We need a mobile electromagnetic navigation system for our microrobotics experiments: a wheeled unit that steers a tiny free magnet inside a liquid or tissue sample, using fields alone. Our group and its partner labs will take about ten a year. The magnet is a 2 x 4 mm NdFeB cylinder. It must go anywhere in a 50 mm ball, moving in three directions plus heading and pitch, at 10 mm/s and 360°/s, carrying 0.1 g. At the centre, in whatever direction is hardest, I want 7.6 mN and 0.47 mN m for five minutes from cold, and 1.8 mN and 0.16 mN m all day. Nothing you can touch around the sample may pass 60 °C.

A microscope on its own stand looks straight down at the sample, so keep the space above clear. Put the working point 0.9 to 1.1 m above the floor and the top of the unit below 1.2 m. Sample and holder weigh up to 2 kg, and samples get spilled. People will lean on it: allow 200 N on the sample support and 500 N on the end of a magnet. There is one 230 V, 16 A socket. The operator sits a couple of metres away and must be able to kill the field from there.

It stands in a bay 680 mm square, with hanging cables and turned wheels inside that. One person wheels it about, so 160 kg at most. We stand right up against it, so keep the foot small. It should stand on a 10° slope whichever way the wheels point, and take the 250 N push at the top that IEC 61010-1 asks of lab equipment. We do our own repairs, so a burnt coil has to come off without stripping the rest.

## Design

**What the little magnet asks of the field**

The test magnet has a moment of about 0.0126 A m². For 7.6 mN it needs a gradient of 0.0076 / 0.0126 = 0.6 T/m, and for 0.47 mN m a field of 37 mT. The all-day figures need 0.14 T/m and 12.6 mT. These must hold in the worst direction, so strength along one favoured axis doesn't count.

**Eight magnets and an open top**

A permanent magnet on a robot arm could pull hard enough, but its field can't be switched off. Pairs of coils round the sample give an even field, but one coil of the vertical pair would sit under the microscope. I choose fixed electromagnets aimed at one point from the sides and below.

A field at a point has three components and five independent gradients, so eight currents can set them all. Six would just match three field and three force components, with nothing spare where two magnets act alike. Four magnets lie level, 90° apart. Four slope 45° down, in the gaps between them. Nothing rises more than 54 mm above the working point, and opposite pole faces are 130 mm apart.

Neighbouring axes meet at 60°, which limits the coils. A 108 mm flange set 85 mm from the centre, on the hub, would cross the mid-plane to its neighbour by about 4 mm. A tapered nose carries it out to 107 mm, where neighbouring flanges clear each other by about 13 mm.

**Copper, iron and heat**

Each winding has 630 turns of 2.36 mm wire: ten layers of 63 on a 50 mm tube, 148 m in all and 0.58 ohm. At 20 A that is 12,600 ampere-turns and 20² x 0.58 = 232 W. The 42 mm core is soft low-carbon steel, nickel plated. I estimate 1.75 T in it, so a dearer high-saturation alloy isn't needed.

Water cooling would allow more current, but puts a chiller and hoses on a cart that has to stay small. Air is enough for this duty. In five minutes the copper alone takes up 232 x 300 / (5.8 x 385) = 31 K. The all-day current is about 6.8 A, or 31 W in each warm coil. Slots in both flanges let air at the winding. A thermistor and an 80 °C switch sit at half its length, where it is hottest.

**One hub, and coils that slide off**

The hub fixes all eight aims, so it is one piece of 6061 milled from a block. A casting would need a pattern and then the same eight machined seats. Each core screws into its 20 mm wall by an M36 x 1.5 thread behind a 42 mm pilot. The coil slides over the core and one M10 screw holds it. Under 500 N at the outer flange, the core's 33.6 mm thread relief sees about 500 x 195 / 3,724 = 26 MPa.

A turned mount takes the hub down between the lower coils to the column. Its 30 mm bore opens into the column, and a spill drains out through the foot.

**Holding the sample**

The stage is a 6 mm aluminium T that comes in from behind, between the two rear level magnets. It stands on two 20 mm posts, and a bracket clamped to the column carries them. With 200 N at the holder screws, the root of the 32 mm stem sees 200 x 100 / 192 = 104 MPa. At 4 mm thick it would see about 234 MPa, close to yield.

**A small foot under a tall load**

The magnets weigh about 68 kg and sit nearly a metre up. The column is a 100 x 4 mm stainless tube, since ordinary steel near the head would distort the field. Mild steel goes where it helps: a 15 mm X-shaped base and a 26.6 kg disc under it. The base is centred 13 mm behind the column, because the cabinet pulls the centre of mass back by about 15 mm.

The four castors have 150 mm wheels, and each has a pedal that locks wheel and swivel. Their swivels stand 440 mm apart. At worst every wheel trails inward by 36 mm, which leaves a lever of about 182 mm toward the rear.

A smaller foot fails the 250 N push. With swivels 372 mm apart and an 11.7 kg disc, the cart would weigh 137 kg and tip at 137 x 9.81 x 146 / 1,054 = 186 N. Weight alone would have to reach 184 kg, and width alone would take swivels 472 mm apart, whose castors would sweep 698 mm. So the base is both wider and heavier.

**Amplifiers behind the column**

Linear amplifiers, even on a 24 V rail, would draw 24 x 20 x 8 = 3,840 W at full current, more than the socket's 230 x 16 = 3,680 W. So each coil gets a switching full bridge. Storing 10.6 J at 20 A means about 53 mH. Turning the field once a second then takes 6.7 V beside the 11.6 V of resistance. A 24 V rail could do that, but would carry 92 A for the 2.2 kW of eight warm coils; at 48 V it is 46 A. When the coils are dropped, a brake resistor takes their energy.

The bridges share one finned heat sink over two fans. A chassis wall separates them from the supplies and mains parts behind. The cabinet is folded from 2 mm aluminium and hangs low on the column by two clamps. Supplies, fans, relay, connectors and castors are bought.

**Leads and stops**

Each coil ends in its own potted socket under the hub, with a diode across it, so the current has a path if a plug opens. A harness runs from there through a clip and a gland into the cabinet. Three short links on the left side join it to the amplifiers and sensor inputs. The coil plugs need a key.

There is a stop button on the cabinet and another on a 3 m cord for the operator's desk. Both lie in series with the thermal switches, and the system won't run with the desk stop unplugged.

**Building ten, and mending them**

Ten a year doesn't pay for tooling, so the pieces are turned, milled, sawn, or cut from sheet and folded. Base and column come first, then the wired cabinet and the stage bracket. The hub follows, and coils go on one at a time, so nobody lifts more than one coil at the head. To replace one, unplug it, free its socket, take out the end screw and slide it off. The supplies and control board unscrew from behind. For an amplifier, the chassis draws out to the right.

**Check against the brief**

The tray and the roof that I ask for under spills aren't in the model below yet, and they hold up its release.

- Force and torque at the centre: 7.6 mN and 0.47 mN m at 20 A, 1.8 mN and 0.16 mN m all day. Each holds alone: at 20 A, full torque leaves no pull, and full pull only 5 mT. Whether you need both at once, which takes stronger magnets, is still to be asked. These are estimates, to be tested by mapping each coil.
- The whole 50 mm ball: to be tested, since the field weakens toward the open top. At the upper rim I expect only 0.2 mN all day and 1.8 mN at 20 A in the worst direction. Magnet and payload weigh 1.9 mN, so the lift there has to be worked out for every heading, and stronger coils drawn if it falls short.
- 0.1 g payload: carried all day with the magnet upright, by estimate. In the worst heading near the top it is a timed duty at best. To be tested.
- 10 mm/s and 360°/s: the amplifiers have the voltage; to be tested with the microscope closing the position loop.
- Five minutes from cold, and 60 °C: the first is expected from the heat sum in a 20 °C room. Whether air takes 31 W from each coil all day at a 40 K rise has to be worked out. Both are to be tested.
- Clear top, working point, height: met, at 1,000 and 1,054 mm.
- 680 mm bay: met as drawn, about 667 mm each way over turned castors and their pedals, with the cable loops inside that. The pedals are drawn with a reach of 113 mm from the swivel; the castors bought must keep theirs within (680 - 440) / 2 = 120 mm. Whether castors with such a pedal and no more than 36 mm of trail can be had is to be settled before the base is cut.
- 160 kg: not shown yet. The pieces add up to about 155 kg, which leaves 5 kg for the wiring, the tray and the roof. These must be added up before release, and the first unit is to be weighed.
- 2 kg sample, 200 N and 500 N: met in stem and core. With 200 N and the sample's 20 N at the working point, the stem's root sees 220 x 177 / 192 = 203 MPa, and 6061-T6 yields at 240; the core's 26 MPa is far under soft steel's 180. The bracket's grip on the column is to be tested.
- Spills: **missed** in part. What falls into the hub drains through the column, but liquid running off the stem of the stage lands on the rear lower coil, and can drip from there through the bracket's window into the open grille on top of the cabinet. The stage needs a fixed drip tray under its stem, and the grille a roof that sheds liquid clear of the cabinet's openings; the tray's room above the coil and the fans' air under the roof have to be worked out. Until then, stand the sample in a tray on its holder.
- Mains: met, 2,450 W or 10.7 A.
- Remote stop: provided, on a 3 m cord; the wired stop chain is to be tested.
- Coil replacement: met as drawn, as each slides 190 mm off its core with the others in place.
- 10° slope: not met yet for every way the wheels can point. It doesn't tip, as atan(182 / 570) = 17.7° at worst. With the front uphill and the wheels' contacts 368 mm apart, brakes on the front two alone would carry only (182 - 570 x tan 10°) / 368 = 22% of the weight, and would need a friction of 0.18 / 0.22 = 0.8. With all four wheels and swivels locked, tan 10° = 0.18 is enough. A pedal that has swung in under an arm of the base has only 37 mm above it, too little for a shoe. So roll the cart a little to the rear before locking it, which brings all four pedals out. Other headings can leave a pedal out of reach, so this need stays open until the pedals or the base's arms change. Whether the brakes hold it there, with the wheels along the slope and across it, is to be tested.
- 250 N push: expected but not shown, as it tips at 155 x 9.81 x 182 / 1,054 = 263 N toward the rear, its weakest side. That leaves only 5% on an estimated weight, so the sum has to be redone with wiring, tray and roof in, and the push is to be tested.

design.py (build123d, millimetres) builds the pieces and their assembly, and ends with product, the parts list, where each made piece names the folder of its shop programs. Its other words: bodies: what moves as one, the first standing still; joins: how the copies of a body hold; joints: a tree, each at 0 in the pose drawn; holds_by: the pair that keeps a setting, or hand, or load; rolls: how it runs on the floor; cables: drawn only; order: each copy with the way it comes from, and how far; show: about six seconds of the product at work; along: threaded on before the wire is fixed; in_place: wound, tied or threaded where it sits; carries: the load of its use; yearly: how many are made in a year; spec: the ratings, loads, sizes and flows of such a product; drives: what moves each axis; tools: tool points with their payload. Part 1 of 4:

FILE: design.py
"""Eight electromagnets aimed at one point, on a column, with their amplifiers, on a four-castor base."""
import math

from build123d import *


# Magnet. Each *_AT is a distance from the working centre along the magnet's axis.
HEAD_Z = 1000  # working centre above the floor
WORKSPACE = 50  # a sphere
UPPER_AZIMUTHS, LOWER_AZIMUTHS = (45, 135, 225, 315), (0, 90, 180, 270)  # 0 is the front
UPPER_TILT, LOWER_TILT = 90, 135  # from the upward vertical
LOWER_CLOCK = -30  # turns the lower lead notches toward the gaps between the magnets
TIP_AT, SEAT_AT, WINDING_AT = 65, 85, 113
CORE_D, CORE_L = 42, 210
CORE_FIT = 0.05  # H7/f8 in the hub
TIP_D, TIP_PITCH, TIP_L = 36, 1.5, 13  # M36 x 1.5, shorter than the hub's wall: its six turns bear 60 kN, and the end screw pulls with 5
RELIEF_D, RELIEF_L = 33.6, 3  # thread relief
POLE_DOT_D, POLE_DOT_DEPTH = 5, 3  # centre hole in the pole face, from which the field probe is set
SPANNER_D, SPANNER_PCD, SPANNER_DEPTH = 5, 28, 8  # pin spanner holes
CORE_TAP_DEPTH = 20
CHEEK_D, CHEEK_T, CHEEK_ROUND = 108, 6, 2
CHEEK_BORE = CORE_D + 0.2  # slides over the core
NOSE_D, NOSE_ROOT_D = 58, 76
NOSE_L = WINDING_AT - CHEEK_T - SEAT_AT
NOSE_LAND, NOSE_BORE = 8, 46
SLOTS, SLOT_W = 30, 3
OUTER_SLOT_R, INNER_SLOT_R = (29, 49), (39, 49)  # from and to
NOTCH_W, NOTCH_DEPTH = 8, 18  # lets the leads out
DOWEL_D, DOWEL_L, DOWEL_R, DOWEL_PRESS, DOWEL_PLAY = 3, 10, 25, 0.02, 0.3
FORMER_D, FORMER_WALL, FORMER_SEAT = 50, 3, 2
FORMER_PLAY = 0.3  # bond line
WINDING_D, WINDING_L = 100, 158
FORMER_L = WINDING_L + 2 * FORMER_SEAT
TAPE_T, INNER_TAPE_L, OUTER_TAPE_L = 0.6, 41, 13
NTC_D, NTC_L, NTC_R = 3, 12, 33  # thermistor, wound in at half the length, where the coil is hottest
CUTOUT_SIZE, CUTOUT_R = (8, 4, 20), 39  # thermal switch, wound in over it
BURIED_PLAY, BURIED_WAY_D = 0.1, 2  # resin round both, and the way of their leads between the layers
COIL_LEAD_R, COIL_LEAD_D, SENSOR_LEAD_D = 45, 5, 1.5  # the lead-outs are tied down under the inner tape
COIL_OHMS, COIL_AMPS, RAIL_VOLTS, LOGIC_VOLTS = 0.58, 20, 48, 12
DISC_D, DISC_T, DISC_SEAT, DISC_PLAY = 54, 7, 1, 0.4
DISC_HOLE_D, DISC_HOLE_R, DISC_HOLE_DEPTH = 3, 21, 3
OUTER_CHEEK_AT = WINDING_AT + WINDING_L
DISC_AT = OUTER_CHEEK_AT + CHEEK_T - DISC_SEAT
LEAD_IN = 0.5

# Hub and its mount, from the working centre.
HUB_HALF, HUB_RIM, HUB_FLOOR, HUB_BOTTOM = 88, -26, -66, -88
LUG_R = 29
FACET_HOLE_D, FACET_HOLE_R = 2.8, 25  # through each sloping facet, above its pole
BOWL_ROUND = 10  # left by the ball mill
VIEW_D = 30  # viewing bore
NECK_D, NECK_SEAT, NECK_END = 58, 3, -130
NECK_PLAY = 0.1
HEAD_SCREWS, HEAD_PCD, HEAD_TAP_DEPTH = 6, 44, 12
MOUNT_BORE, MOUNT_FLOOR = 58, -145
MOUNT_SHOULDER, MOUNT_SPIGOT_L, MOUNT_SCREWS = -156, 40, 4
MOUNT_SEAT_D, MOUNT_PLAY = 84, 0.1  # H8/e8 in the column top
PIN_D, PIN_L, PIN_PLAY = 4, 10, 0.1  # dowels that clock hub, mount, stage and cabinet to the column
SOCKET_ARM_W, SOCKET_ARM_END, SOCKET_ARM_ROUND, SOCKET_WAIST_R = 50, 92, 6, 50  # the socket plate's arms lie in the gaps between the lower magnets
UPPER_SOCKET_R, LOWER_SOCKET_R = 81, 62
POTTING_SIZE, POTTED_LEAD_X, POTTED_PITCH = (28, 14, 24), 4, 4.5  # resin over each socket's back, and the three leads that it grips
DIODE_D, DIODE_L, DIODE_X = 9.1, 9.1, -7.5  # P600 case, across the socket's power contacts

# Base and castors.
CASTOR_H, BASE_T = 185, 15
BASE_TOP = CASTOR_H + BASE_T
CASTOR_APART = 440  # square of swivels
BASE_Y = 13  # its middle lies behind the column, under the centre of mass, so that the cart stands alike to all four sides
CASTOR_HOLES, CASTOR_TURN = 80, 45  # square of M10 bolts, turned with the arm
ARM_W, ARM_OVER, ARM_ROUND = 110, 68, 24
WAIST_R, BAY_R = 125, 100  # between the arms: at the sides, and at front and back
BALLAST_D, BALLAST_T = 330, 40  # steel counterweight under the base, inside the castors' sweep
BALLAST_PIN_HOLE = 4.5  # in the base, under the column's foot
CROSS_W, CROSS_FRONT, CROSS_BACK, CROSS_T, CROSS_ROUND = 474, -283, -139, 4, 12
CROSS_SLOT_L, CROSS_SLOT_W, CROSS_SLOT_Y = 156, 6, (-261, -151)
CROSS_NOTCH_W, CROSS_BOLT_L = 20, 40
SWIVELS = (33, 45, 8, 19)  # front left, front right, rear left, rear right
WHEEL_D, WHEEL_W, RIM_D, AXLE_D, TRAIL = 150, 38, 122, 12, 36
PLATE_W, PLATE_T, RACE_D, RACE_H, KING_PIN_D = 104, 5, 70, 19, 16
FORK_W, FORK_T, FORK_NOSE, FORK_TAIL = 55, 4, 34, 70
AXLE_Z = WHEEL_D / 2 - CASTOR_H
PEDAL_PIVOT, PEDAL_SHAFT_D, PEDAL_L, PEDAL_X, SHOE_L = (48 - TRAIL, -39), 8, 92, 38, 20
PEDAL_TRAVEL = 20
PEDALS = (PEDAL_TRAVEL, 0, 0, 0)  # the front left one is drawn pressed

# Column.
COLUMN_D, COLUMN_WALL = 100, 4
SPIGOT_D = 90  # backs the welds and enters the narrowest stock tube; the fixture centres foot and top by their outsides
TOP_L, TOP_SPIGOT_L = 60, 6  # turned ring that seats the head mount, well clear of its weld
FOOT_T, FOOT_SPIGOT_L, FOOT_PILOT_D, FOOT_PILOT_L, FOOT_BORE = 10, 15, 50, 5, 20
FOOT_SCREWS, FOOT_PCD, FOOT_TAP_DEPTH = 6, 70, 16
COLUMN_Z = BASE_TOP + FOOT_T
LABEL_Z, LABEL_H, LABEL_ARC, LABEL_T = 682, 24, 74, 0.3

# Saddles.
SADDLE_W, SADDLE_H, WING_T, SADDLE_APART = 290, 28, 6, 394
CLAMP_BORE, CLAMP_W, CLAMP_GAP = COLUMN_D, 146, 2  # the slim halves spring to the coated tube, and the gap takes up its scatter
STRAP_D, EAR_T, CLAMP_ROUND = 116, 10, 5.5
STRAP_SCREW_X, STRAP_SCREW_Z, WING_SCREW_X = 66, 7, 133
STRAP_TAP_DEPTH = 15

# Stage behind the head.
COLLAR_Z, COLLAR_T, COLLAR_D, COLLAR_BORE = 710, 16, 124, COLUMN_D + 0.4
COLLAR_LUG_W, COLLAR_LUG_END, COLLAR_SLIT, COLLAR_SCREW_Y = 18, -78, 3, -71
BAR_W, COLLAR_BAR_Y, COLLAR_NECK_W, TAIL_W, TAIL_END = 196, (52, 80), 104, 126, 128
STAGE_ARM_T, STAGE_ARM_X, STAGE_ARM_Y, STAGE_ARM_WINDOW = 8, 54, 116, (76, 48)
POST_D, POST_X, POST_Y, POST_BAR_DEPTH = 20, 83, 203, 30
COIL_WAY_R, COIL_WAY_Y, COIL_WAY_WEB = 48, 241, 20  # the post bar bends round the way on which the lower rear coil slides off
ARM_WAY_Y = 256  # the same way, at the stage arm's height
COLLAR_NOTCH_END = 58  # rests on a dowel in the column
POST_FOOT_D, POST_FOOT_L, POST_PLAY, POST_TAP_DEPTH = 16, 15, 0.06, 13
STAGE_TOP, STAGE_T, STAGE_BAR_DEPTH, STEM_W, STEM_END = 996, 6, 40, 32, 60
POST_L = STAGE_TOP - STAGE_T - COLLAR_Z - COLLAR_T
HOLDER_SCREWS, THUMB_SCREW_AT = [(x, 77) for x in (-10, 0, 10)], (0, 100)  # fix a specimen holder
HOLDER_SCREW_L = 12  # a full thread in the stage through a holder 6 thick
STAGE_HOLE_D, STAGE_HOLE_AT = 3, (0, 210)
HARNESS_ARM_T, HARNESS_ARM_W, HARNESS_ARM_X, HARNESS_ARM_END = 8, 22, (-64, -220), 140
HARNESS_ARM_Y = sum(COLLAR_BAR_Y) / 2
HARNESS_ARM_TOP = COLLAR_Z + COLLAR_T + HARNESS_ARM_T
HARNESS_SCREWS = [(x, HARNESS_ARM_Y) for x in (-73, -89)]
HARNESS_D, HARNESS_GRIP = 20, 0.5  # where it is packed, and how far clip and gland squeeze it
CLIP_X, CLIP_BORE, CLIP_T, CLIP_W, CLIP_REACH = -166, HARNESS_D - HARNESS_GRIP, 2.5, 15, 26
CLIP_SCREW_AT = (CLIP_X + CLIP_REACH, HARNESS_ARM_Y)
HEAD_EARTH_AT = (HARNESS_ARM_X[1] + HARNESS_ARM_W / 2, 106)

# Cabinet: a 19 inch case on its side. Its places count from the middle of its front face.
CAB_W, CAB_D, CAB_H, CAB_FRONT, CAB_Z = 320, 166, 446, 56, 449
SHEET_T, BEND_R, FLANGE, FLANGE_HOLE = 2, 2, 20, 12
BEND_OUT = BEND_R + SHEET_T
COVER_HOLE = 5  # for M4 into a bent flange
CASE_X, CASE_Y, CASE_Z = CAB_W / 2 - SHEET_T, CAB_D - SHEET_T, CAB_H / 2
FRONT_FLANGE_L, REAR_FLANGE_L, CORNER_RELIEF = 430, 400, 2
FRONT_HOLES, FRONT_HOLE_D = [(x, z) for x in (-151, 151) for z in (-165, -103)], 4
EDGE_NOTCH_DEPTH = 4  # in the sides' front edges, level with those holes
CHASSIS_Y, CHASSIS_FLANGE, CHASSIS_FLANGE_L, CHASSIS_TAB_L, CHASSIS_TAB_Z = 102, 26, 300, 24, 190
CHASSIS_BACK = CHASSIS_Y + SHEET_T
CHASSIS_PLAY = 1.5  # over the floor: it slides in loose, and its screws lift it against the top
CHASSIS_NOTCH = (8, 44)  # clears the head sockets' flanges
CHASSIS_SCREW_X, CHASSIS_SCREW_Y = 139, 118
GUIDE_D, GUIDE_L, GUIDE_X, GUIDE_PLAY = 4, 10, 146, 1  # flush clinch studs in top and floor, between which it slides in
SIDE_SCREWS = [(FLANGE_HOLE, z) for z in (-205, 0, 205)] + [(CHASSIS_SCREW_Y, s * CHASSIS_TAB_Z) for s in (-1, 1)]
LIP_SCREWS = [(x, s * (CASE_Z - FLANGE_HOLE)) for x in (-90, 90) for s in (-1, 1)]
REAR_SCREW_X, REAR_SCREW_Z = CAB_W / 2 - FLANGE_HOLE, (-120, 120)
GRILLE_SIZE, GRILLE_T, GRILLE_Y, GRILLE_OPENING = (192, 94), SHEET_T, 62, (152, 70)
GRILLE_SCREWS = [(x, GRILLE_Y + y) for x in (-87, 87) for y in (-30, 30)]
VENT_W, VENT_PITCH = 4, 8  # keep fingers out
REAR_VENTS, REAR_VENT_ROWS = 21, [((0, 176), 36), ((48, -189), 28)]  # middle and length; the lower row lies below the mains terminals
GROMMET_HOLE, GROMMET_BORE, GROMMET_D, GROMMET_LIP = 35, 28, 40, 2.2
HARNESS_ENTRY = (-125, 76)
GLAND_D, GLAND_THREAD_L, GLAND_FLATS, GLAND_H, GLAND_NUT = 32, 10, 36, 35, (41, 7)  # M32 x 1.5 to EN 62444; its locknut's flats and height
GLAND_HEX_H, GLAND_CAP = 6, (14, 28)  # its own hexagon, and its cap nut's from and to
DC_WAY, SIGNAL_WAY, SENSOR_WAY = (118, 182), (-104, 178), (-126, -72)  # grommets in the chassis
LEFT_EARTH_AT = (32, -66)
RIGHT_EARTH_AT, CASE_EARTH_AT, REAR_EARTH_AT, HARNESS_EARTH_AT = (142, -210), (60, 146), (112, -110), (76, 105)
STUD_D, STUD_L = 5, 10  # flush clinch studs, pressed in before the coat

# Plugs: D-sub shells E, A, B and C to IEC 60807, as (flange, screw pitch, nose, cut-out for a socket behind the panel).
SHELL_E, SHELL_A, SHELL_B, SHELL_C = (30.8, 25, 16.4, 20.5), (39.1, 33.3, 24.7, 28.8), (53, 47, 38.4, 42.5), (69.3, 63.5, 54.8, 59.1)
FLANGE_W, NOSE_W, NOSE_H, PORT_W, PLUG_SHELL_L, SOCKET_DEPTH, LOCK_L = 12.5, 8, 6.2, 11.4, 6, 15, 4.8
SOCKET_FLANGE_T = 4  # with its nuts
HOOD_T, POWER_HOOD_T, HOOD_L, HOOD_SHOULDER, HOOD_NECK, EAR_L = 16, 20, 50, 22, 35, 7
BOOT_L, HOOD_SCREW_D, HOOD_SCREW_IN = 38, 4.5, 4
BOOT_RIBS, BOOT_PITCH, BOOT_GROOVE = 3, 4, 1.2
MAGNET_HOOD_L, REMOTE_HOOD_L = 32, 20
OUTPUT_PORTS, SENSOR_PORT = [(50, 174), (50, 55)], (30, 45)
COIL_PORTS, PROBE_PORT = [(73, -12), (73, -34)], (28, -7)  # the coil ports lie flat
REMOTE_PORT = (138, -42)

# Inside the cabinet
SINK_W, SINK_H, SINK_L, SINK_Z = 200, 24, 290, -15
SINK_BASE, SINK_WALL, FINS, FIN_T, FIN_H = 10, 8, 15, 2.5, 11
SINK_Y = CHASSIS_Y - SINK_H
SINK_SCREWS = [(s * (SINK_W - SINK_WALL) / 2, z) for s in (-1, 1) for z in (-100, 70)]
THERMOSTAT_Y, THERMOSTAT_EAR, THERMOSTAT_TAB_Z = 91, 0.7, 6  # half-inch snap disc on the sink's right wall
BIMETAL_THERMOSTAT_CAP = 17  # cap's brim
BIMETAL_THERMOSTAT_CAP_H = 4.5  # top of the cap's collar
BIMETAL_THERMOSTAT_BODY = 15  # body diameter
BIMETAL_THERMOSTAT_BODY_H = 11  # top of the body
BIMETAL_THERMOSTAT_TOP = 20  # top of the tabs
BIMETAL_THERMOSTAT_TAB = 6.3  # tab width
BIMETAL_THERMOSTAT_TAB_T = 0.8  # tab thickness
BIMETAL_THERMOSTAT_PITCH = 24  # between the screws
BIMETAL_THERMOSTAT_HOLE = 3.4  # screw hole
BIMETAL_THERMOSTAT_LONG = 32  # length over the bracket
BOARD_T, AMP_SIZE, AMP_HOLES = 1.6, (94, 70), (86, 62)
AMP_SPACER, SPACER_D = 5, 6  # the XT60s' cups reach 2.9 under the board
INSULATOR_T, INSULATOR_PLAY = 0.5, 0.5  # on the sink's face, and round pads and spacers
AMP_ROWS = [72 * k for k in (1.5, 0.5, -0.5, -1.5)]
AMP_SPOTS = [(x, SINK_Z + z) for z in AMP_ROWS for x in (-49, 49)]
AMP_SUPPLY_AT, AMP_COIL_AT, AMP_SIGNAL_AT = (39, 0), (-39, 0), (-27, 29)
PAD_SIZE, PAD_AT = (40, 36), (-6, 0)  # under the bridge
POWER_Y, SIGNAL_Y, LEAD_PITCH = 26, 38, 20  # the planes of the amplifiers' leads, both behind the case's front flanges
COMB_T, COMB_Y, COMB_SCREW_Y, COMB_SCREW_Z = 3, (22.5, 99), 93, (-120, -40, 40, 120)  # holds them there
COMB_HOLE_D, COMB_NECK, COMB_WINDOW, COMB_NOTCH = 7, 4, (24, 10), (40, 38)  # for a power lead, for two signal leads and their plugs, for the thermostat
TIE_W, TIE_T, TIE_HEAD, TIE_SLOT_L, TIE_BUNDLE, COMB_BUNDLE = 3.6, 1.2, (6.4, 6.2, 4.6), 5, 7, 10
LANE_X, MAINS_LANE_Z, LOGIC_LANE_X, LOW_TIE_AT = 105, -176, -146, (-84, -55)  # mains runs below the contactor, low voltage above it
UPRIGHT_TIES = [*[(LANE_X, z) for z in (-125, -70, 75, 110, 148)], *[(LOGIC_LANE_X, z) for z in (-165, -120)], LOW_TIE_AT]
LEVEL_TIES = [(x, MAINS_LANE_Z) for x in (-15, 85)]
CONTROL_SIZE, CONTROL_HOLES, CONTROL_SPOT, CONTROL_STANDOFF = (100, 150), (90, 70), (-100, 62), 12
CONTROL_AMP_AT = [(u, v) for v in (61, 51) for u in (-33, -11, 11, 33)]
CONTROL_SENSOR_AT, CONTROL_POWER_AT, CONTROL_FAN_AT = (14, -66), (-26, -66), [(38, -52), (38, -40)]
CONTROL_STOP_AT, CONTROL_REMOTE_AT, CONTROL_BRAKE_AT = (42, 34), (42, -14), (38, -29)
CONTROL_RELAY_AT, CONTROL_HOST_AT, CONTROL_LAMP_AT = (-38, -16), (-44, 18), (-40, 38)
HEADER_PITCH = 2.5  # of the control board's keyed headers
FAN_S, FAN_T, FAN_PITCH, FAN_BORE, FAN_HUB, FAN_BLADES = 80, 25, 71.5, 76.4, 35, 7
FAN_SPOTS, FAN_VENTS = [(-45, 58), (45, 58)], 7
SHROUD_W, SHROUD_H, SHROUD_Y, SHROUD_SCREW_Y = 216, 58, (10, 97), (34, 80)  # the chassis slides by behind it, and the sink over it
SHROUD_SEAM, SHROUD_WAY = 0.5, 10  # at its front corners and over the floor; the height of the way for the fans' leads
SUPPLY_SIZE, SUPPLY_SPOT, SUPPLY_HOLES = (107, 326, 41), (14, 10), (-95, 145)  # its side holes, along it
BRACKET_W, BRACKET_FOOT, BRACKET_H, BRACKET_HOLE = 20, 20, 28, 13
COVER_WALL = 1.5  # of the terminal covers
SUPPLY_AC, SUPPLY_DC, SUPPLY_BLOCK = (-35, -23, -11), (5, 13), (40, 14, 26)  # L, N, PE across; plus, minus beyond its end; mains terminals
LOGIC_SIZE, LOGIC_SPOT, LOGIC_HOLES, LOGIC_BASE = (82, 99, 30), (-99, -155), [(-33, 43), (33, -43)], 3.5
LOGIC_TERMINALS, LOGIC_BLOCK = (28, 18.5, 9, -0.5, -10), (49, 17, 13.5)  # L, N, PE, minus, plus
CHOPPER_SIZE, CHOPPER_SPOT, CHOPPER_HOLES = (90, 30, 45), (138, -92), 102
BRAKE_SIZE, BRAKE_Z, BRAKE_HOLES = (135, 40, 20), 174, 150  # resistor, on a sink of its own under the grille
BRAKE_SINK_W, BRAKE_SINK_H, BRAKE_SINK_L, BRAKE_BASE, BRAKE_FINS = 160, 50, 80, 10, 15
BRAKE_SPACER_D, BRAKE_SPACER_L, BRAKE_SPACER_PITCH = 8, 6, 68  # keep its heat off the chassis
BRAKE_Y = CHASSIS_Y - BRAKE_SPACER_L - BRAKE_SINK_H
RELAY_SIZE, RELAY_SPOT, RELAY_HOLES = (52, 35, 31), (112, -12), 60
BLOCK_SIZE, BLOCK_SPOT, BLOCK_HOLES, BLOCK_WAYS, BLOCK_PITCH = (96, 40, 40), (130, 72), 108, 8, 11
EARTH_BAR_SIZE, EARTH_BAR_SPOT, EARTH_BAR_HOLES, EARTH_WAYS = (100, 9, 10), (100, -188), 90, 9
EARTH_PITCH = 9
INLET_Z = -122  # on the right side
PANEL_Y, BREAKER_Z, HOST_Z = 136, -70, 40
INLET_BODY, INLET_HOLES = (33, 25, 62), 42  # IEC 60320 C20
BREAKER_BODY, BREAKER_WINDOW, BREAKER_HOLES = (51, 38, 48), (30, 20), 42
HOST_BODY, HOST_WINDOW, HOST_HOLES = (36, 14, 24), (13, 12), 28  # USB type B
LAMP_Z, LAMP_D, LAMP_L = 150, 8, 18  # lit while the bridges are enabled
STOP_SPOT, STOP_D, STOP_TRAVEL = (127, 157), 22, 5  # on the left side, over 600 high and inside the base's outline
STOP_BARREL, STOP_DEPTH, STOP_BLOCK_L, STOP_BLOCK_PITCH = 13, 47, 38, 10

# The stop and field lamp for the operator's desk, and the holster on the rear cover in which they travel
DESK_SIZE, DESK_PITCH, DESK_GLAND, DESK_LAMP_H = (106, 68, 53), 46, (16, 14), 12
HOLSTER_SIZE, HOLSTER_AT, HOLSTER_BACK, HOLSTER_FRONT, HOLSTER_LIP = (116, 78), (-60, 40), 48, 24, 16
HOLSTER_HOLES = [(x, HOLSTER_BACK - 10) for x in (-35, 35)]

# The steered magnet
DEVICE_D, DEVICE_L = 2, 4

# Standard fasteners by thread size.
PITCH = {3: 0.5, 4: 0.7, 5: 0.8, 6: 1, 8: 1.25, 10: 1.5}
CLEARANCE = {3: 3.4, 4: 4.5, 5: 5.5, 6: 6.6, 8: 9, 10: 11}
TAP_DRILL = {3: 2.5, 4: 3.3, 5: 4.2, 6: 5, 8: 6.8, 10: 8.5}
CAP_HEAD = {3: (5.5, 2.5), 4: (7, 3), 5: (8.5, 4), 6: (10, 5), 8: (13, 6), 10: (16, 8)}  # ISO 4762: head, key
BUTTON_HEAD = {3: (5.7, 1.65, 2), 4: (7.6, 2.2, 2.5), 6: (10.5, 3.3, 4)}  # ISO 7380: head, height, key
NUT = {3: (5.5, 2.4), 5: (8, 4.7), 10: (16, 8.4)}  # ISO 4032: across flats, height
LOCK_NUT = {3: 4, 5: 6.2, 10: 11.4}  # ISO 10511: height over the nylon ring
CLINCH = {3: (4.2, 6.3, 1.5), 4: (5.4, 7.9, 2), 6: (8.7, 11, 4)}  # hole, body, height
TOOTHED_D, TOOTHED_T = {4: 8, 5: 10, 10: 18}, {4: 0.5, 5: 0.6, 10: 0.9}  # DIN 6797 A
WASHER_T, LUG_T, LUG_L = 2, 0.8, 18

RISE, SINK = (Align.CENTER, Align.CENTER, Align.MIN), (Align.CENTER, Align.CENTER, Align.MAX)


def facing(at, normal, across=None):
    """A place whose z points along normal."""
    return Location(Plane(at, x_dir=across, z_dir=normal))


def grid(size, centre=(0, 0)):
    """The four corners of a rectangle."""
    return [(centre[0] + a * size[0] / 2, centre[1] + b * size[1] / 2) for a in (-1, 1) for b in (-1, 1)]


def ring(diameter, count, first=0):
    """Points evenly spaced on a pitch circle."""
    turns = [math.radians(first + 360 * k / count) for k in range(count)]
    return [(diameter / 2 * math.cos(t), diameter / 2 * math.sin(t)) for t in turns]


def row(count, pitch):
    """Offsets evenly spaced about zero."""
    return [(k - (count - 1) / 2) * pitch for k in range(count)]


def pair_of_holes(pitch):
    return [(x, 0) for x in row(2, pitch)]


def radial(diameter, z):
    """The places of the four screws that hold the head mount in the column top."""
    return [facing((x, y, z), (x, y, 0)) for x, y in ring(diameter, MOUNT_SCREWS)]


def hole(diameter, depth):
    """A hole down from each current location."""
    Cylinder(diameter / 2, depth, align=SINK, mode=Mode.SUBTRACT)


def lead_in(diameter):
    """The chamfer at the mouth of a hole."""
    Cone(diameter / 2 - LEAD_IN, diameter / 2 + LEAD_IN, 2 * LEAD_IN, align=SINK, mode=Mode.SUBTRACT)


def drill_depth(size, depth):
    return depth + 2 * PITCH[size]


def tapped_hole(size, depth):
    """A blind thread, and the tap drill's run beyond it."""
    hole(size, depth)
    hole(TAP_DRILL[size], drill_depth(size, depth))


def turned(*corners, chamfers=(), size=LEAD_IN):
    """The half section through these (radius, z), with the listed corners chamfered."""
    with BuildSketch(Plane.XZ) as section:
        Polygon(*corners, align=None)
        if chamfers:
            chamfer([section.vertices().sort_by_distance((*corners[k], 0))[0] for k in chamfers], size)
    return section.sketch


def nearest(vertices, points):
    return [vertices.sort_by_distance((*point, 0))[0] for point in points]


# Seats of the eight magnets about the working centre: z runs out along the magnet, and its leads leave toward -y.
UPRIGHT_SEATS = [Rot(0, 0, a) * Rot(tilt, 0, 0) for azimuths, tilt in ((UPPER_AZIMUTHS, UPPER_TILT), (LOWER_AZIMUTHS, LOWER_TILT)) for a in azimuths]
SEATS = UPRIGHT_SEATS[:4] + [seat * Rot(0, 0, LOWER_CLOCK) for seat in UPRIGHT_SEATS[4:]]
# Each magnet's socket, as (azimuth, radius).
SOCKET_SPOTS = [(a, UPPER_SOCKET_R) for a in UPPER_AZIMUTHS] + [(a - UPPER_AZIMUTHS[0], LOWER_SOCKET_R) for a in LOWER_AZIMUTHS]
HUB_PIN_AT, TOP_PIN_AT = (0, HEAD_PCD / 2), (0, (COLUMN_D + MOUNT_SEAT_D) / 4)
TOP_Z = HEAD_Z + MOUNT_SHOULDER - SHEET_T
COLUMN_L = TOP_Z - TOP_L - COLUMN_Z
SADDLE_Z = [CAB_Z + z for z in row(2, SADDLE_APART)]
COLUMN_PINS = [(0, z - COLUMN_Z) for z in (*SADDLE_Z, COLLAR_Z + PIN_D / 2)]
CASTOR_SPOTS = [(x, BASE_Y + y) for y in row(2, CASTOR_APART) for x in row(2, CASTOR_APART)]
# Each castor's bolts: right, back, left, front.
CASTOR_BOLTS = [(x + u, y + v) for x, y in CASTOR_SPOTS for u, v in ring(CASTOR_HOLES * math.sqrt(2), 4, CASTOR_TURN - 45)]
CROSS_BOLTS = [CASTOR_BOLTS[k] for k in (0, 3, 6, 7)]
CROSS_NOTCHES = [CASTOR_BOLTS[k] for k in (1, 5)]
EARTH_BOLT = CASTOR_BOLTS[11]
PLAIN_BOLTS = [spot for spot in CASTOR_BOLTS if spot not in CROSS_BOLTS + [EARTH_BOLT]]
BALLAST_Z, BALLAST_PINS = CASTOR_H - BALLAST_T, ring(FOOT_PCD, 2, 90)
MOUNT_SCREW_Z = MOUNT_SHOULDER - SHEET_T - MOUNT_SPIGOT_L / 2
STAGE_ARM_SCREWS = [(s * STAGE_ARM_X, y) for y in (STAGE_ARM_Y, POST_Y) for s in (-1, 1)]
WING_SCREWS = grid((2 * WING_SCREW_X, SADDLE_APART))
STRAP_SCREWS = grid((2 * STRAP_SCREW_X, 2 * STRAP_SCREW_Z))
FAN_SCREWS = [corner for spot in FAN_SPOTS for corner in grid((FAN_PITCH, FAN_PITCH), spot)]
AMP_SCREWS = [corner for spot in AMP_SPOTS for corner in grid(AMP_HOLES, spot)]
CONTROL_POSTS = [(u, v) for u in row(2, CONTROL_HOLES[0]) for v in row(3, CONTROL_HOLES[1])]
CONTROL_SCREWS = [(CONTROL_SPOT[0] + u, CONTROL_SPOT[1] + v) for u, v in CONTROL_POSTS]
RELAY_SCREWS = [(RELAY_SPOT[0] + u, RELAY_SPOT[1]) for u in row(2, RELAY_HOLES)]
BLOCK_SCREWS = [(BLOCK_SPOT[0], BLOCK_SPOT[1] + v) for v in row(2, BLOCK_HOLES)]
EARTH_BAR_SCREWS = [(EARTH_BAR_SPOT[0] + u, EARTH_BAR_SPOT[1]) for u in row(2, EARTH_BAR_HOLES)]
CHOPPER_SCREWS = [(CHOPPER_SPOT[0], CHOPPER_SPOT[1] + v) for v in row(2, CHOPPER_HOLES)]
BRAKE_SCREWS = [(x, BRAKE_Z) for x in row(2, BRAKE_HOLES)]
BRAKE_SINK_SCREWS = grid((BRAKE_HOLES, BRAKE_SPACER_PITCH), (0, BRAKE_Z))
THERMOSTAT_PARTS = ("body", "cap", "bracket", "tabs")
THERMOSTAT_SCREWS = [(THERMOSTAT_Y, SINK_Z + z) for z in row(2, BIMETAL_THERMOSTAT_PITCH)]
COMB_SCREWS = [(COMB_SCREW_Y, SINK_Z + z) for z in COMB_SCREW_Z]
COMB_TIE_Z = [z - LEAD_PITCH / 2 for z in AMP_ROWS[:2]]
SHROUD_SCREWS = [(x, y) for x in row(2, SHROUD_W - 2 * FLANGE_HOLE) for y in SHROUD_SCREW_Y]
GUIDE_PINS = [(GUIDE_X, CHASSIS_Y + CHASSIS_FLANGE / 2 + y) for y in row(2, CHASSIS_FLANGE + GUIDE_D + 2 * GUIDE_PLAY)]
HOLSTER_SCREWS = [(HOLSTER_AT[0] + x, HOLSTER_AT[1] + z) for x, z in HOLSTER_HOLES]
SUPPLY_TAPS = [facing((side * SUPPLY_SIZE[0] / 2, v, SUPPLY_SIZE[2] / 2), (side, 0, 0)) for side in (-1, 1) for v in SUPPLY_HOLES]
BRACKET_SCREWS = [(SUPPLY_SPOT[0] + u, SUPPLY_SPOT[1] + v) for u in row(2, SUPPLY_SIZE[0] + 2 * BRACKET_HOLE) for v in SUPPLY_HOLES]
LOGIC_SCREWS = [(LOGIC_SPOT[0] - u, LOGIC_SPOT[1] + v) for u, v in LOGIC_HOLES]
SUPPLY_BLOCK_AT = (SUPPLY_AC[1], -(SUPPLY_SIZE[1] + SUPPLY_BLOCK[1]) / 2, 2)
LOGIC_BLOCK_AT = (LOGIC_TERMINALS[2], (LOGIC_SIZE[1] - LOGIC_BLOCK[1]) / 2, LOGIC_BASE)
# The ports on the left side: places, shell, and turn from upright.
PORTS = {"Output": (OUTPUT_PORTS, SHELL_C, 0), "Remote": ([REMOTE_PORT], SHELL_E, 0), "Sensor": ([SENSOR_PORT], SHELL_B, 0),
         "Head": (COIL_PORTS, SHELL_C, 90), "Probe": ([PROBE_PORT], SHELL_A, 0)}
INLET_SCREWS = [(PANEL_Y, INLET_Z + v) for v in row(2, INLET_HOLES)]
PANEL_SCREWS = [(PANEL_Y, z + v) for z, pitch in ((BREAKER_Z, BREAKER_HOLES), (HOST_Z, HOST_HOLES)) for v in row(2, pitch)]


# ---------------------------------------------------------------- head

def make_hub():
    """A faceted bowl with four seats at 45 degrees and four upright lugs; the origin is the working centre."""
    big = 4 * HUB_HALF
    with BuildPart() as bowl:  # the room that the eight pole faces enclose
        with Locations((0, 0, HUB_FLOOR)):
            Box(big, big, big, align=RISE)
        for seat in SEATS:
            split(bisect_by=Plane(seat).offset(TIP_AT), keep=Keep.BOTTOM)
        fillet(bowl.edges() - bowl.edges().group_by(Axis.Z)[-1], BOWL_ROUND)
    with BuildPart() as hub:
        with Locations((0, 0, HUB_BOTTOM)):
            Box(2 * HUB_HALF, 2 * HUB_HALF, HUB_RIM - HUB_BOTTOM, align=RISE)
        for seat in SEATS:
            split(bisect_by=Plane(seat).offset(SEAT_AT), keep=Keep.BOTTOM)
        for seat in SEATS[:4]:
            with BuildSketch(Plane(seat).offset(TIP_AT)):
                Circle(LUG_R)
                Rectangle(2 * LUG_R, LUG_R + 1, align=(Align.CENTER, Align.MAX))
            extrude(amount=SEAT_AT - TIP_AT)
        add(bowl.part, mode=Mode.SUBTRACT)
        with Locations(*[seat * Pos(0, 0, SEAT_AT) for seat in SEATS]):
            hole(CORE_D, SEAT_AT - TIP_AT - TIP_L)
            hole(TIP_D, SEAT_AT - TIP_AT + 1)
            lead_in(CORE_D)
            with Locations((0, DOWEL_R)):
                hole(DOWEL_D - DOWEL_PRESS, DOWEL_L / 2 + 1)
        with Locations(*[seat * Pos(0, FACET_HOLE_R, SEAT_AT) for seat in UPRIGHT_SEATS[4:]]):
            hole(FACET_HOLE_D, SEAT_AT - TIP_AT + 1)
        with Locations(facing((*HUB_PIN_AT, HUB_BOTTOM + NECK_SEAT), (0, 0, -1))):
            hole(PIN_D + PIN_PLAY, PIN_L / 2 + 1)
        with Locations(facing((0, 0, HUB_BOTTOM), (0, 0, -1))):
            hole(NECK_D, NECK_SEAT)
            hole(VIEW_D, -HUB_BOTTOM)
            lead_in(NECK_D)
        with Locations(*[facing((x, y, HUB_BOTTOM + NECK_SEAT), (0, 0, -1)) for x, y in ring(HEAD_PCD, HEAD_SCREWS)]):
            tapped_hole(6, HEAD_TAP_DEPTH)
    return hub.part


def make_core():
    """The pole face lies on z = 0."""
    body, tip, relief = (CORE_D - CORE_FIT) / 2, TIP_D / 2, RELIEF_D / 2
    with BuildPart() as core:
        revolve(turned((0, 0), (tip - TIP_PITCH, 0), (tip, TIP_PITCH), (tip, TIP_L - RELIEF_L), (relief, TIP_L - RELIEF_L), (relief, TIP_L),
                       (body, TIP_L), (body, CORE_L), (0, CORE_L), chamfers=(6, 7)))
        with Locations(facing((0, 0, 0), (0, 0, -1))):
            hole(POLE_DOT_D, POLE_DOT_DEPTH)
        with Locations((0, 0, CORE_L)):
            tapped_hole(10, CORE_TAP_DEPTH)
            with Locations(*ring(SPANNER_PCD, 2)):
                hole(SPANNER_D, SPANNER_DEPTH)
    return core.part


def cheek_slots(reach, skip_notch=False):
    """The ring of radial slots, which lets air at the winding."""
    with BuildSketch() as slots:
        with PolarLocations(sum(reach) / 2, SLOTS - skip_notch, 270 + 360 / SLOTS * skip_notch, 360 - 360 / SLOTS * skip_notch):
            SlotOverall(reach[1] - reach[0], SLOT_W)
    return slots.sketch


def make_inner_cheek():
    """Its nose seats on the hub at z = 0."""
    top, seat = NOSE_L + CHEEK_T, (FORMER_D + FORMER_PLAY) / 2
    with BuildPart() as cheek:
        revolve(turned((CHEEK_BORE / 2, 0), (NOSE_D / 2, 0), (NOSE_ROOT_D / 2, NOSE_L), (CHEEK_D / 2, NOSE_L), (CHEEK_D / 2, top), (seat, top),
                       (seat, top - FORMER_SEAT), (NOSE_BORE / 2, top - FORMER_SEAT), (NOSE_BORE / 2, NOSE_LAND), (CHEEK_BORE / 2, NOSE_LAND), chamfers=(0, 3, 4, 5)))
        extrude(Pos(0, 0, NOSE_L) * cheek_slots(INNER_SLOT_R, skip_notch=True), amount=CHEEK_T, mode=Mode.SUBTRACT)
        with Locations((0, -CHEEK_D / 2, top)):
            Box(NOTCH_W, CHEEK_D, NOTCH_DEPTH, align=SINK, mode=Mode.SUBTRACT)
        with Locations(facing((0, DOWEL_R, 0), (0, 0, -1))):
            hole(DOWEL_D + DOWEL_PLAY, DOWEL_L / 2 + 1)
    return cheek.part


def make_outer_cheek():
    seat, disc = (FORMER_D + FORMER_PLAY) / 2, (DISC_D + DISC_PLAY) / 2
    with BuildPart() as cheek:
        revolve(turned((seat, 0), (CHEEK_D / 2, 0), (CHEEK_D / 2, CHEEK_T), (disc, CHEEK_T), (disc, CHEEK_T - DISC_SEAT), (CHEEK_BORE / 2, CHEEK_T - DISC_SEAT),
                       (CHEEK_BORE / 2, FORMER_SEAT), (seat, FORMER_SEAT), chamfers=(0, 6)))
        fillet(cheek.edges().group_by(Axis.Z)[-1].filter_by(GeomType.CIRCLE).sort_by(SortBy.RADIUS)[-1], CHEEK_ROUND)
        extrude(cheek_slots(OUTER_SLOT_R), amount=CHEEK_T, mode=Mode.SUBTRACT)
    return cheek.part


def make_former():
    with BuildPart() as former:
        with BuildSketch():
            Circle(FORMER_D / 2)
            Circle(FORMER_D / 2 - FORMER_WALL, mode=Mode.SUBTRACT)
        extrude(amount=FORMER_L)
    return former.part


def make_end_disc():
    bore = CLEARANCE[10] / 2
    with BuildPart() as disc:
        revolve(turned((bore, 0), (DISC_D / 2, 0), (DISC_D / 2, DISC_T), (bore, DISC_T), chamfers=(1, 2)))
        with Locations((0, DISC_HOLE_R, DISC_T)):
            hole(DISC_HOLE_D, DISC_HOLE_DEPTH)
    return disc.part


def make_head_mount():
    """A neck slim enough to pass between the lower cheeks; the origin is the working centre."""
    top, end = HUB_BOTTOM + NECK_SEAT, MOUNT_SHOULDER - MOUNT_SPIGOT_L
    neck, spigot = (NECK_D - NECK_PLAY) / 2, (MOUNT_SEAT_D - MOUNT_PLAY) / 2
    with BuildPart() as mount:
        revolve(turned((VIEW_D / 2, top), (neck, top), (neck, NECK_END), (COLUMN_D / 2, NECK_END - (COLUMN_D - NECK_D) / 2), (COLUMN_D / 2, MOUNT_SHOULDER),
                       (spigot, MOUNT_SHOULDER), (spigot, end), (MOUNT_BORE / 2, end), (MOUNT_BORE / 2, MOUNT_FLOOR), (VIEW_D / 2, MOUNT_FLOOR), chamfers=(1, 6, 7)))
        with Locations(*[(x, y, top) for x, y in ring(HEAD_PCD, HEAD_SCREWS)]):
            hole(CLEARANCE[6], top - MOUNT_FLOOR)
        with Locations(*radial(MOUNT_SEAT_D, MOUNT_SCREW_Z)):
            hole(6, MOUNT_SEAT_D / 4)
        with Locations((*HUB_PIN_AT, top), facing((*TOP_PIN_AT, MOUNT_SHOULDER), (0, 0, -1))):
            hole(PIN_D - DOWEL_PRESS, PIN_L / 2)
    return mount.part


def port_opening(shell):
    """The cut-out for a D-sub socket behind the panel, which runs into its screw holes."""
    with BuildSketch(mode=Mode.PRIVATE) as opening:
        RectangleRounded(shell[3], PORT_W, 2)
        SlotCenterToCenter(shell[1], CLEARANCE[3])
    return opening.sketch


def make_socket_plate():
    """Clamped under the head mount's shoulder; each arm holds the sockets of an upper and a lower magnet. Its arms lie on its own axes."""
    turn = -UPPER_AZIMUTHS[0]
    with BuildPart() as plate:
        with BuildSketch() as outline:
            for rotation in (0, 90):
                RectangleRounded(2 * SOCKET_ARM_END, SOCKET_ARM_W, SOCKET_ARM_ROUND, rotation)
            fillet(outline.vertices().sort_by_distance((0, 0, 0))[:4], SOCKET_WAIST_R)
            Circle(MOUNT_SEAT_D / 2 + 0.2, mode=Mode.SUBTRACT)
            with Locations(Rot(0, 0, turn) * Pos(*TOP_PIN_AT)):
                Circle(CLEARANCE[4] / 2, mode=Mode.SUBTRACT)
            with Locations(*[Rot(0, 0, azimuth + turn) * Pos(0, -radius) for azimuth, radius in SOCKET_SPOTS]):
                add(port_opening(SHELL_A), mode=Mode.SUBTRACT)
        extrude(amount=SHEET_T)
    return plate.part


# ---------------------------------------------------------------- stand

def make_base_plate():
    with BuildPart() as base:
        with BuildSketch() as outline:
            for x, y in CASTOR_SPOTS:  # four arms that run in to the middle
                with Locations(Pos(x, y) * Rot(0, 0, math.degrees(math.atan2(y - BASE_Y, x))) * Pos(ARM_OVER, 0)):
                    Rectangle(ARM_OVER + math.hypot(x, y - BASE_Y), ARM_W, align=(Align.MAX, Align.CENTER))
            corners = [(v.X, v.Y) for v in outline.vertices().sort_by_distance((0, BASE_Y, 0))]
            left, *bays, right = sorted(corners[:4])
            for points, radius in (((left, right), WAIST_R), (bays, BAY_R), (corners[4:], ARM_ROUND)):
                fillet(nearest(outline.vertices(), points), radius)
        extrude(amount=BASE_T)
        with Locations((0, 0, BASE_T)):
            hole(FOOT_PILOT_D + 0.6, BASE_T)
            with Locations(*CASTOR_BOLTS):
                hole(CLEARANCE[10], BASE_T)
            with Locations(*ring(FOOT_PCD, FOOT_SCREWS)):
                hole(CLEARANCE[8], BASE_T)
            with Locations(*BALLAST_PINS):
                hole(BALLAST_PIN_HOLE, BASE_T)
    return base.part


def make_ballast():
    """The column's six foot screws draw it against the base; the column drains through its middle."""
    with BuildPart() as ballast:
        with BuildSketch():
            Circle(BALLAST_D / 2)
        extrude(amount=BALLAST_T)
        with Locations((0, 0, BALLAST_T)):
            hole(FOOT_BORE, BALLAST_T)
            with Locations(*ring(FOOT_PCD, FOOT_SCREWS)):
                hole(CLEARANCE[8], BALLAST_T)
            with Locations(*BALLAST_PINS):
                hole(PIN_D - DOWEL_PRESS, PIN_L / 2)
    return ballast.part


def make_cross_plate():
    with BuildPart() as plate:
        with BuildSketch() as outline:
            with Locations((0, CROSS_FRONT)):
                Rectangle(CROSS_W, CROSS_BACK - CROSS_FRONT, align=(Align.CENTER, Align.MIN))
            fillet(outline.vertices().group_by(Axis.Y)[0], CROSS_ROUND)
            fillet(outline.vertices().group_by(Axis.Y)[-1], CROSS_ROUND / 4)
            with Locations(*[(x, y + CROSS_NOTCH_W / 2) for x, y in CROSS_NOTCHES]):  # clear of the castors' back bolts
                SlotCenterToCenter(CROSS_NOTCH_W, CROSS_NOTCH_W, rotation=90, mode=Mode.SUBTRACT)
            with Locations(*[(0, y) for y in CROSS_SLOT_Y]):
                SlotOverall(CROSS_SLOT_L, CROSS_SLOT_W, mode=Mode.SUBTRACT)
            with Locations(*CROSS_BOLTS):
                Circle(CLEARANCE[10] / 2, mode=Mode.SUBTRACT)
        extrude(amount=CROSS_T)
    return plate.part


def make_column():
    with BuildPart() as column:
        with BuildSketch():
            Circle(COLUMN_D / 2)
            Circle(COLUMN_D / 2 - COLUMN_WALL, mode=Mode.SUBTRACT)
        extrude(amount=COLUMN_L)
        with Locations(*on_back(COLUMN_PINS, COLUMN_D / 2)):
            hole(PIN_D - DOWEL_PRESS, 2 * COLUMN_WALL)
    return column.part


def make_column_top():
    """Its seat lies on z = 0."""
    bore, end = MOUNT_SEAT_D / 2, -TOP_L - TOP_SPIGOT_L
    with BuildPart() as top:
        revolve(turned((bore, 0), (COLUMN_D / 2, 0), (COLUMN_D / 2, -TOP_L), (SPIGOT_D / 2, -TOP_L), (SPIGOT_D / 2, end), (bore, end), chamfers=(0, 4)))
        with Locations(*radial(COLUMN_D, -MOUNT_SPIGOT_L / 2)):
            hole(CLEARANCE[6], COLUMN_D / 4)
        with Locations(TOP_PIN_AT):
            hole(PIN_D + PIN_PLAY, PIN_L / 2)
    return top.part


def make_column_foot():
    top = FOOT_T + FOOT_SPIGOT_L
    with BuildPart() as foot:
        revolve(turned((FOOT_BORE / 2, -FOOT_PILOT_L), (FOOT_PILOT_D / 2, -FOOT_PILOT_L), (FOOT_PILOT_D / 2, 0), (COLUMN_D / 2, 0), (COLUMN_D / 2, FOOT_T),
                       (SPIGOT_D / 2, FOOT_T), (SPIGOT_D / 2, top), (FOOT_BORE / 2, top), chamfers=(1, 6)))
        with Locations(*[facing((x, y, 0), (0, 0, -1)) for x, y in ring(FOOT_PCD, FOOT_SCREWS)]):
            tapped_hole(8, FOOT_TAP_DEPTH)
    return foot.part

def make_saddle():
    """The origin lies on the column's axis, at half its height."""
    wing = CAB_FRONT - WING_T
    with BuildPart() as saddle:
        with BuildSketch() as outline:
            with Locations((0, CAB_FRONT)):
                Rectangle(SADDLE_W, WING_T, align=(Align.CENTER, Align.MAX))
                Rectangle(CLAMP_W, CAB_FRONT - CLAMP_GAP / 2, align=(Align.CENTER, Align.MAX))
            fillet(nearest(outline.vertices(), [(x, wing) for x in row(2, CLAMP_W)]), CLAMP_ROUND)
            Circle(CLAMP_BORE / 2, mode=Mode.SUBTRACT)
        extrude(amount=SADDLE_H / 2, both=True)
        with Locations(*on_front(STRAP_SCREWS, CLAMP_GAP / 2)):
            tapped_hole(5, STRAP_TAP_DEPTH)
        with Locations(*on_front(pair_of_holes(2 * WING_SCREW_X), wing)):
            hole(CLEARANCE[6], WING_T)
        with Locations(*on_back([(0, 0)], CAB_FRONT)):
            hole(PIN_D + PIN_PLAY, 2 * WING_T)
    return saddle.part


def make_strap():
    ear = -CLAMP_GAP / 2 - EAR_T
    with BuildPart() as strap:
        with BuildSketch() as outline:
            Circle(STRAP_D / 2)
            Rectangle(CLAMP_W, -2 * ear)
            with Locations((0, -CLAMP_GAP / 2)):
                Rectangle(CLAMP_W, STRAP_D, align=(Align.CENTER, Align.MIN), mode=Mode.SUBTRACT)
            fillet(nearest(outline.vertices(), [(x, ear) for x in row(2, STRAP_D)]), CLAMP_ROUND)
            Circle(CLAMP_BORE / 2, mode=Mode.SUBTRACT)
        extrude(amount=SADDLE_H / 2, both=True)
        with Locations(*on_front(STRAP_SCREWS, ear)):
            hole(CLEARANCE[5], EAR_T)
    return strap.part


# ---------------------------------------------------------------- stage

def collar_outline():
    front, back = COLLAR_BAR_Y
    with BuildSketch(mode=Mode.PRIVATE) as outline:
        Circle(COLLAR_D / 2)
        Rectangle(COLLAR_LUG_W, -COLLAR_LUG_END, align=(Align.CENTER, Align.MAX))
        with Locations((0, front)):
            Rectangle(BAR_W, back - front, align=(Align.CENTER, Align.MIN))
            Rectangle(TAIL_W, TAIL_END - front, align=(Align.CENTER, Align.MIN))
        Rectangle(COLLAR_NECK_W, front, align=(Align.CENTER, Align.MIN))
        inside = ((COLLAR_NECK_W, front), (COLLAR_NECK_W, front / 2), (TAIL_W, back), (COLLAR_LUG_W, -COLLAR_D / 2))
        fillet(nearest(outline.vertices(), [(x, y) for width, y in inside for x in row(2, width)]), CLAMP_ROUND)
    return outline.sketch


def make_stage_collar():
    """A slit collar with a cross bar and a tail for the stage arm."""
    with BuildPart() as collar:
        extrude(collar_outline(), amount=COLLAR_T)
        with Locations((0, 0, COLLAR_T)):
            hole(COLLAR_BORE, COLLAR_T)
            lead_in(COLLAR_BORE)
            Box(COLLAR_SLIT, COLLAR_D, COLLAR_T, align=(Align.CENTER, Align.MAX, Align.MAX), mode=Mode.SUBTRACT)
            with Locations(*STAGE_ARM_SCREWS[:2]):
                hole(CLEARANCE[6], COLLAR_T)
            with Locations(*HARNESS_SCREWS):
                hole(5, COLLAR_T)
        with Locations(facing((COLLAR_LUG_W / 2, COLLAR_SCREW_Y, COLLAR_T / 2), (1, 0, 0))):
            hole(CLEARANCE[5], COLLAR_LUG_W)
        with BuildSketch():
            with Locations((0, COLLAR_NOTCH_END)):
                RectangleRounded(PIN_D + PIN_PLAY, COLLAR_NOTCH_END / 2, COLLAR_SLIT / 2, align=(Align.CENTER, Align.MAX))
        extrude(amount=PIN_D, mode=Mode.SUBTRACT)
    return collar.part


def make_stage_arm():
    front, back = STAGE_ARM_Y - 12, POST_Y + POST_BAR_DEPTH / 2
    with BuildPart() as arm:
        with BuildSketch():
            with Locations((0, (front + back) / 2)):
                RectangleRounded(TAIL_W, back - front, CLAMP_ROUND)
                RectangleRounded(*STAGE_ARM_WINDOW, STAGE_ARM_T, mode=Mode.SUBTRACT)
            with Locations((0, ARM_WAY_Y)):
                Circle(COIL_WAY_R, mode=Mode.SUBTRACT)
            with Locations(*STAGE_ARM_SCREWS):
                Circle(6 / 2, mode=Mode.SUBTRACT)
        extrude(amount=STAGE_ARM_T)
    return arm.part


def make_post_bar():
    with BuildPart() as bar:
        with BuildSketch() as outline:
            with Locations((0, COIL_WAY_Y - POST_Y)):
                Circle(COIL_WAY_R + COIL_WAY_WEB)
            Rectangle(BAR_W, 2 * COIL_WAY_R, align=(Align.CENTER, Align.MAX), mode=Mode.INTERSECT)
            Rectangle(BAR_W, POST_BAR_DEPTH)
            fillet(nearest(outline.vertices(), [(x, -POST_BAR_DEPTH / 2) for x in row(2, 2 * COIL_WAY_R)]), CLAMP_ROUND)
            with Locations((0, COIL_WAY_Y - POST_Y)):
                Circle(COIL_WAY_R, mode=Mode.SUBTRACT)
        extrude(amount=COLLAR_T)
        with Locations(*[(x, 0, COLLAR_T) for x in row(2, 2 * POST_X)]):
            hole(POST_FOOT_D, COLLAR_T)
            lead_in(POST_FOOT_D)
        with Locations(*[(x, 0, COLLAR_T) for x in row(2, 2 * STAGE_ARM_X)]):
            hole(CLEARANCE[6], COLLAR_T)
        with Locations(*on_front([(x, COLLAR_T / 2) for x in row(2, 2 * POST_X)], -POST_BAR_DEPTH / 2)):
            hole(5, POST_BAR_DEPTH / 2)
    return bar.part


def make_post():
    """Its shoulder lies on z = 0."""
    foot = (POST_FOOT_D - POST_PLAY) / 2
    with BuildPart() as post:
        revolve(turned((0, -POST_FOOT_L), (foot, -POST_FOOT_L), (foot, 0), (POST_D / 2, 0), (POST_D / 2, POST_L), (0, POST_L), chamfers=(1, 4)))
        with Locations((0, 0, POST_L)):
            tapped_hole(6, POST_TAP_DEPTH)
    return post.part


def make_stage():
    """A T whose stem reaches the hub's rear notch at the height of the working centre."""
    with BuildPart() as stage:
        with BuildSketch() as outline:
            with Locations((0, POST_Y)):
                Rectangle(BAR_W, STAGE_BAR_DEPTH)
                Rectangle(STEM_W, POST_Y - STEM_END, align=(Align.CENTER, Align.MAX))
            fillet(outline.vertices(), STAGE_T)
            with Locations(*[(x, POST_Y) for x in row(2, 2 * POST_X)]):
                Circle(CLEARANCE[6] / 2, mode=Mode.SUBTRACT)
            with Locations(*HOLDER_SCREWS):
                Circle(4 / 2, mode=Mode.SUBTRACT)
            with Locations(THUMB_SCREW_AT):
                Circle(5 / 2, mode=Mode.SUBTRACT)
            with Locations(STAGE_HOLE_AT):
                Circle(STAGE_HOLE_D / 2, mode=Mode.SUBTRACT)
        extrude(amount=STAGE_T)
    return stage.part


def make_harness_arm():
    root, end = HARNESS_ARM_X
    with BuildPart() as arm:
        with BuildSketch() as outline:
            with Locations((end, HARNESS_ARM_Y - HARNESS_ARM_W / 2)):
                Rectangle(root - end, HARNESS_ARM_W, align=Align.MIN)
                Rectangle(HARNESS_ARM_W, HARNESS_ARM_END - HARNESS_ARM_Y + HARNESS_ARM_W / 2, align=Align.MIN)
            fillet(outline.vertices(), HARNESS_ARM_T / 2)
            for size, spots in ((CLEARANCE[5], HARNESS_SCREWS), (6, [CLIP_SCREW_AT]), (5, [HEAD_EARTH_AT])):
                with Locations(*spots):
                    Circle(size / 2, mode=Mode.SUBTRACT)
        extrude(amount=HARNESS_ARM_T)
    return arm.part


# ---------------------------------------------------------------- cabinet; its sheets share the cabinet's origin

def flange(corner, outward, leg_way, leg, length, foot=0):
    """Folds a flange up from a sheet that runs outward to this outside corner."""
    with BuildSketch(mode=Mode.PRIVATE) as section:
        Rectangle(BEND_OUT + foot, leg, align=(Align.MAX, Align.MIN))
        with Locations((-BEND_OUT, BEND_OUT)):
            Rectangle(BEND_OUT, BEND_OUT, align=(Align.MIN, Align.MAX), mode=Mode.SUBTRACT)
            Circle(BEND_OUT)
        with Locations((-SHEET_T - leg, SHEET_T + leg)):
            RectangleRounded(2 * leg, 2 * leg, BEND_R, mode=Mode.SUBTRACT)
        Rectangle(BEND_OUT + foot, leg, align=(Align.MAX, Align.MIN), mode=Mode.INTERSECT)
    plane = Plane(corner, x_dir=outward, z_dir=Vector(outward).cross(Vector(leg_way)))
    extrude(plane * section.sketch, amount=length / 2, both=True)


def pierce(diameter, places):
    """Holes through one sheet, from places on its face."""
    with Locations(*places):
        hole(diameter, SHEET_T)


def window(size, places, corner=1):
    with BuildSketch(mode=Mode.PRIVATE) as opening:
        RectangleRounded(*size, corner)
    for place in places:
        extrude(place * opening.sketch, amount=-SHEET_T, mode=Mode.SUBTRACT)


def on_front(spots, y=0):
    """Places on a face that looks to the front, from (x, z)."""
    return [facing((x, y, z), (0, -1, 0), (1, 0, 0)) for x, z in spots]


def on_back(spots, y):
    return [facing((x, y, z), (0, 1, 0), (-1, 0, 0)) for x, z in spots]


def on_side(spots, x, way):
    """Places on a face that looks left (-1) or right (1), from (y, z); their x points up."""
    return [facing((x, y, z), (way, 0, 0), (0, 0, 1)) for y, z in spots]


def on_level(spots, z, way=1):
    """Places on a face that looks up (1) or down (-1), from (x, y)."""
    return [facing((x, y, z), (0, 0, way), (1, 0, 0)) for x, y in spots]


def both_sides(spots, x, way=1):
    return on_side(spots, -x, -way) + on_side(spots, x, way)


def ports(name, x):
    """The places of one kind of port on the left side; their x runs along the shell."""
    spots, _, turn = PORTS[name]
    return [place * Rot(0, 0, turn) for place in on_side(spots, x, -1)]


CHASSIS_SCREWS = [(x, CHASSIS_SCREW_Y) for x in row(2, 2 * CHASSIS_SCREW_X)]
CHASSIS_TIES = on_back(UPRIGHT_TIES, CHASSIS_BACK) + [place * Rot(0, 0, 90) for place in on_back(LEVEL_TIES, CHASSIS_BACK)]
GUIDES = on_level(GUIDE_PINS, CASE_Z) + on_level(GUIDE_PINS, -CASE_Z, -1)


def make_case():
    """Front, top and bottom in one, with lips for the rear cover and flanges for the sides."""
    with BuildPart() as case:
        with BuildSketch(Plane.YZ):
            with Locations((CASE_Y / 2, 0)):
                RectangleRounded(CASE_Y, CAB_H, BEND_OUT)
                RectangleRounded(CASE_Y - 2 * SHEET_T, CAB_H - 2 * SHEET_T, BEND_R, mode=Mode.SUBTRACT)
            with Locations((CASE_Y, 0)):
                Rectangle(CASE_Y, CAB_H - 2 * FLANGE, mode=Mode.SUBTRACT)
        extrude(amount=CASE_X, both=True)
        for side in (-1, 1):
            with Locations((side * CASE_X, 0, 0)):
                Box(2 * (BEND_OUT + CORNER_RELIEF), 2 * BEND_OUT, CAB_H, mode=Mode.SUBTRACT)
            flange((side * CASE_X, 0, 0), (side, 0, 0), (0, 1, 0), FLANGE, FRONT_FLANGE_L, foot=CORNER_RELIEF)
            pierce(CLINCH[4][0], on_side(SIDE_SCREWS[:3], side * CASE_X, side))
        pierce(COVER_HOLE, on_level(CHASSIS_SCREWS, CASE_Z) + on_level(SHROUD_SCREWS, -CASE_Z, -1))
        pierce(GUIDE_D, GUIDES)
        pierce(CLINCH[6][0], on_front(WING_SCREWS))
        pierce(FRONT_HOLE_D, on_front(FRONT_HOLES))
        pierce(CLINCH[4][0], on_back(LIP_SCREWS, CASE_Y) + on_level(GRILLE_SCREWS, CASE_Z) + on_level(FAN_SCREWS, -CASE_Z, -1))
        pierce(GLAND_D + 0.3, on_level([HARNESS_ENTRY], CASE_Z))
        pierce(STUD_D, on_level([CASE_EARTH_AT], -CASE_Z, -1))
        window(GRILLE_OPENING, on_level([(0, GRILLE_Y)], CASE_Z), BEND_OUT)
        for offset in row(FAN_VENTS, VENT_PITCH):  # the fans' intake
            chord = round(2 * math.sqrt((FAN_BORE / 2 - VENT_W) ** 2 - offset ** 2))
            window((VENT_W, chord), on_level([(x + offset, y) for x, y in FAN_SPOTS], -CASE_Z, -1))
    return case.part
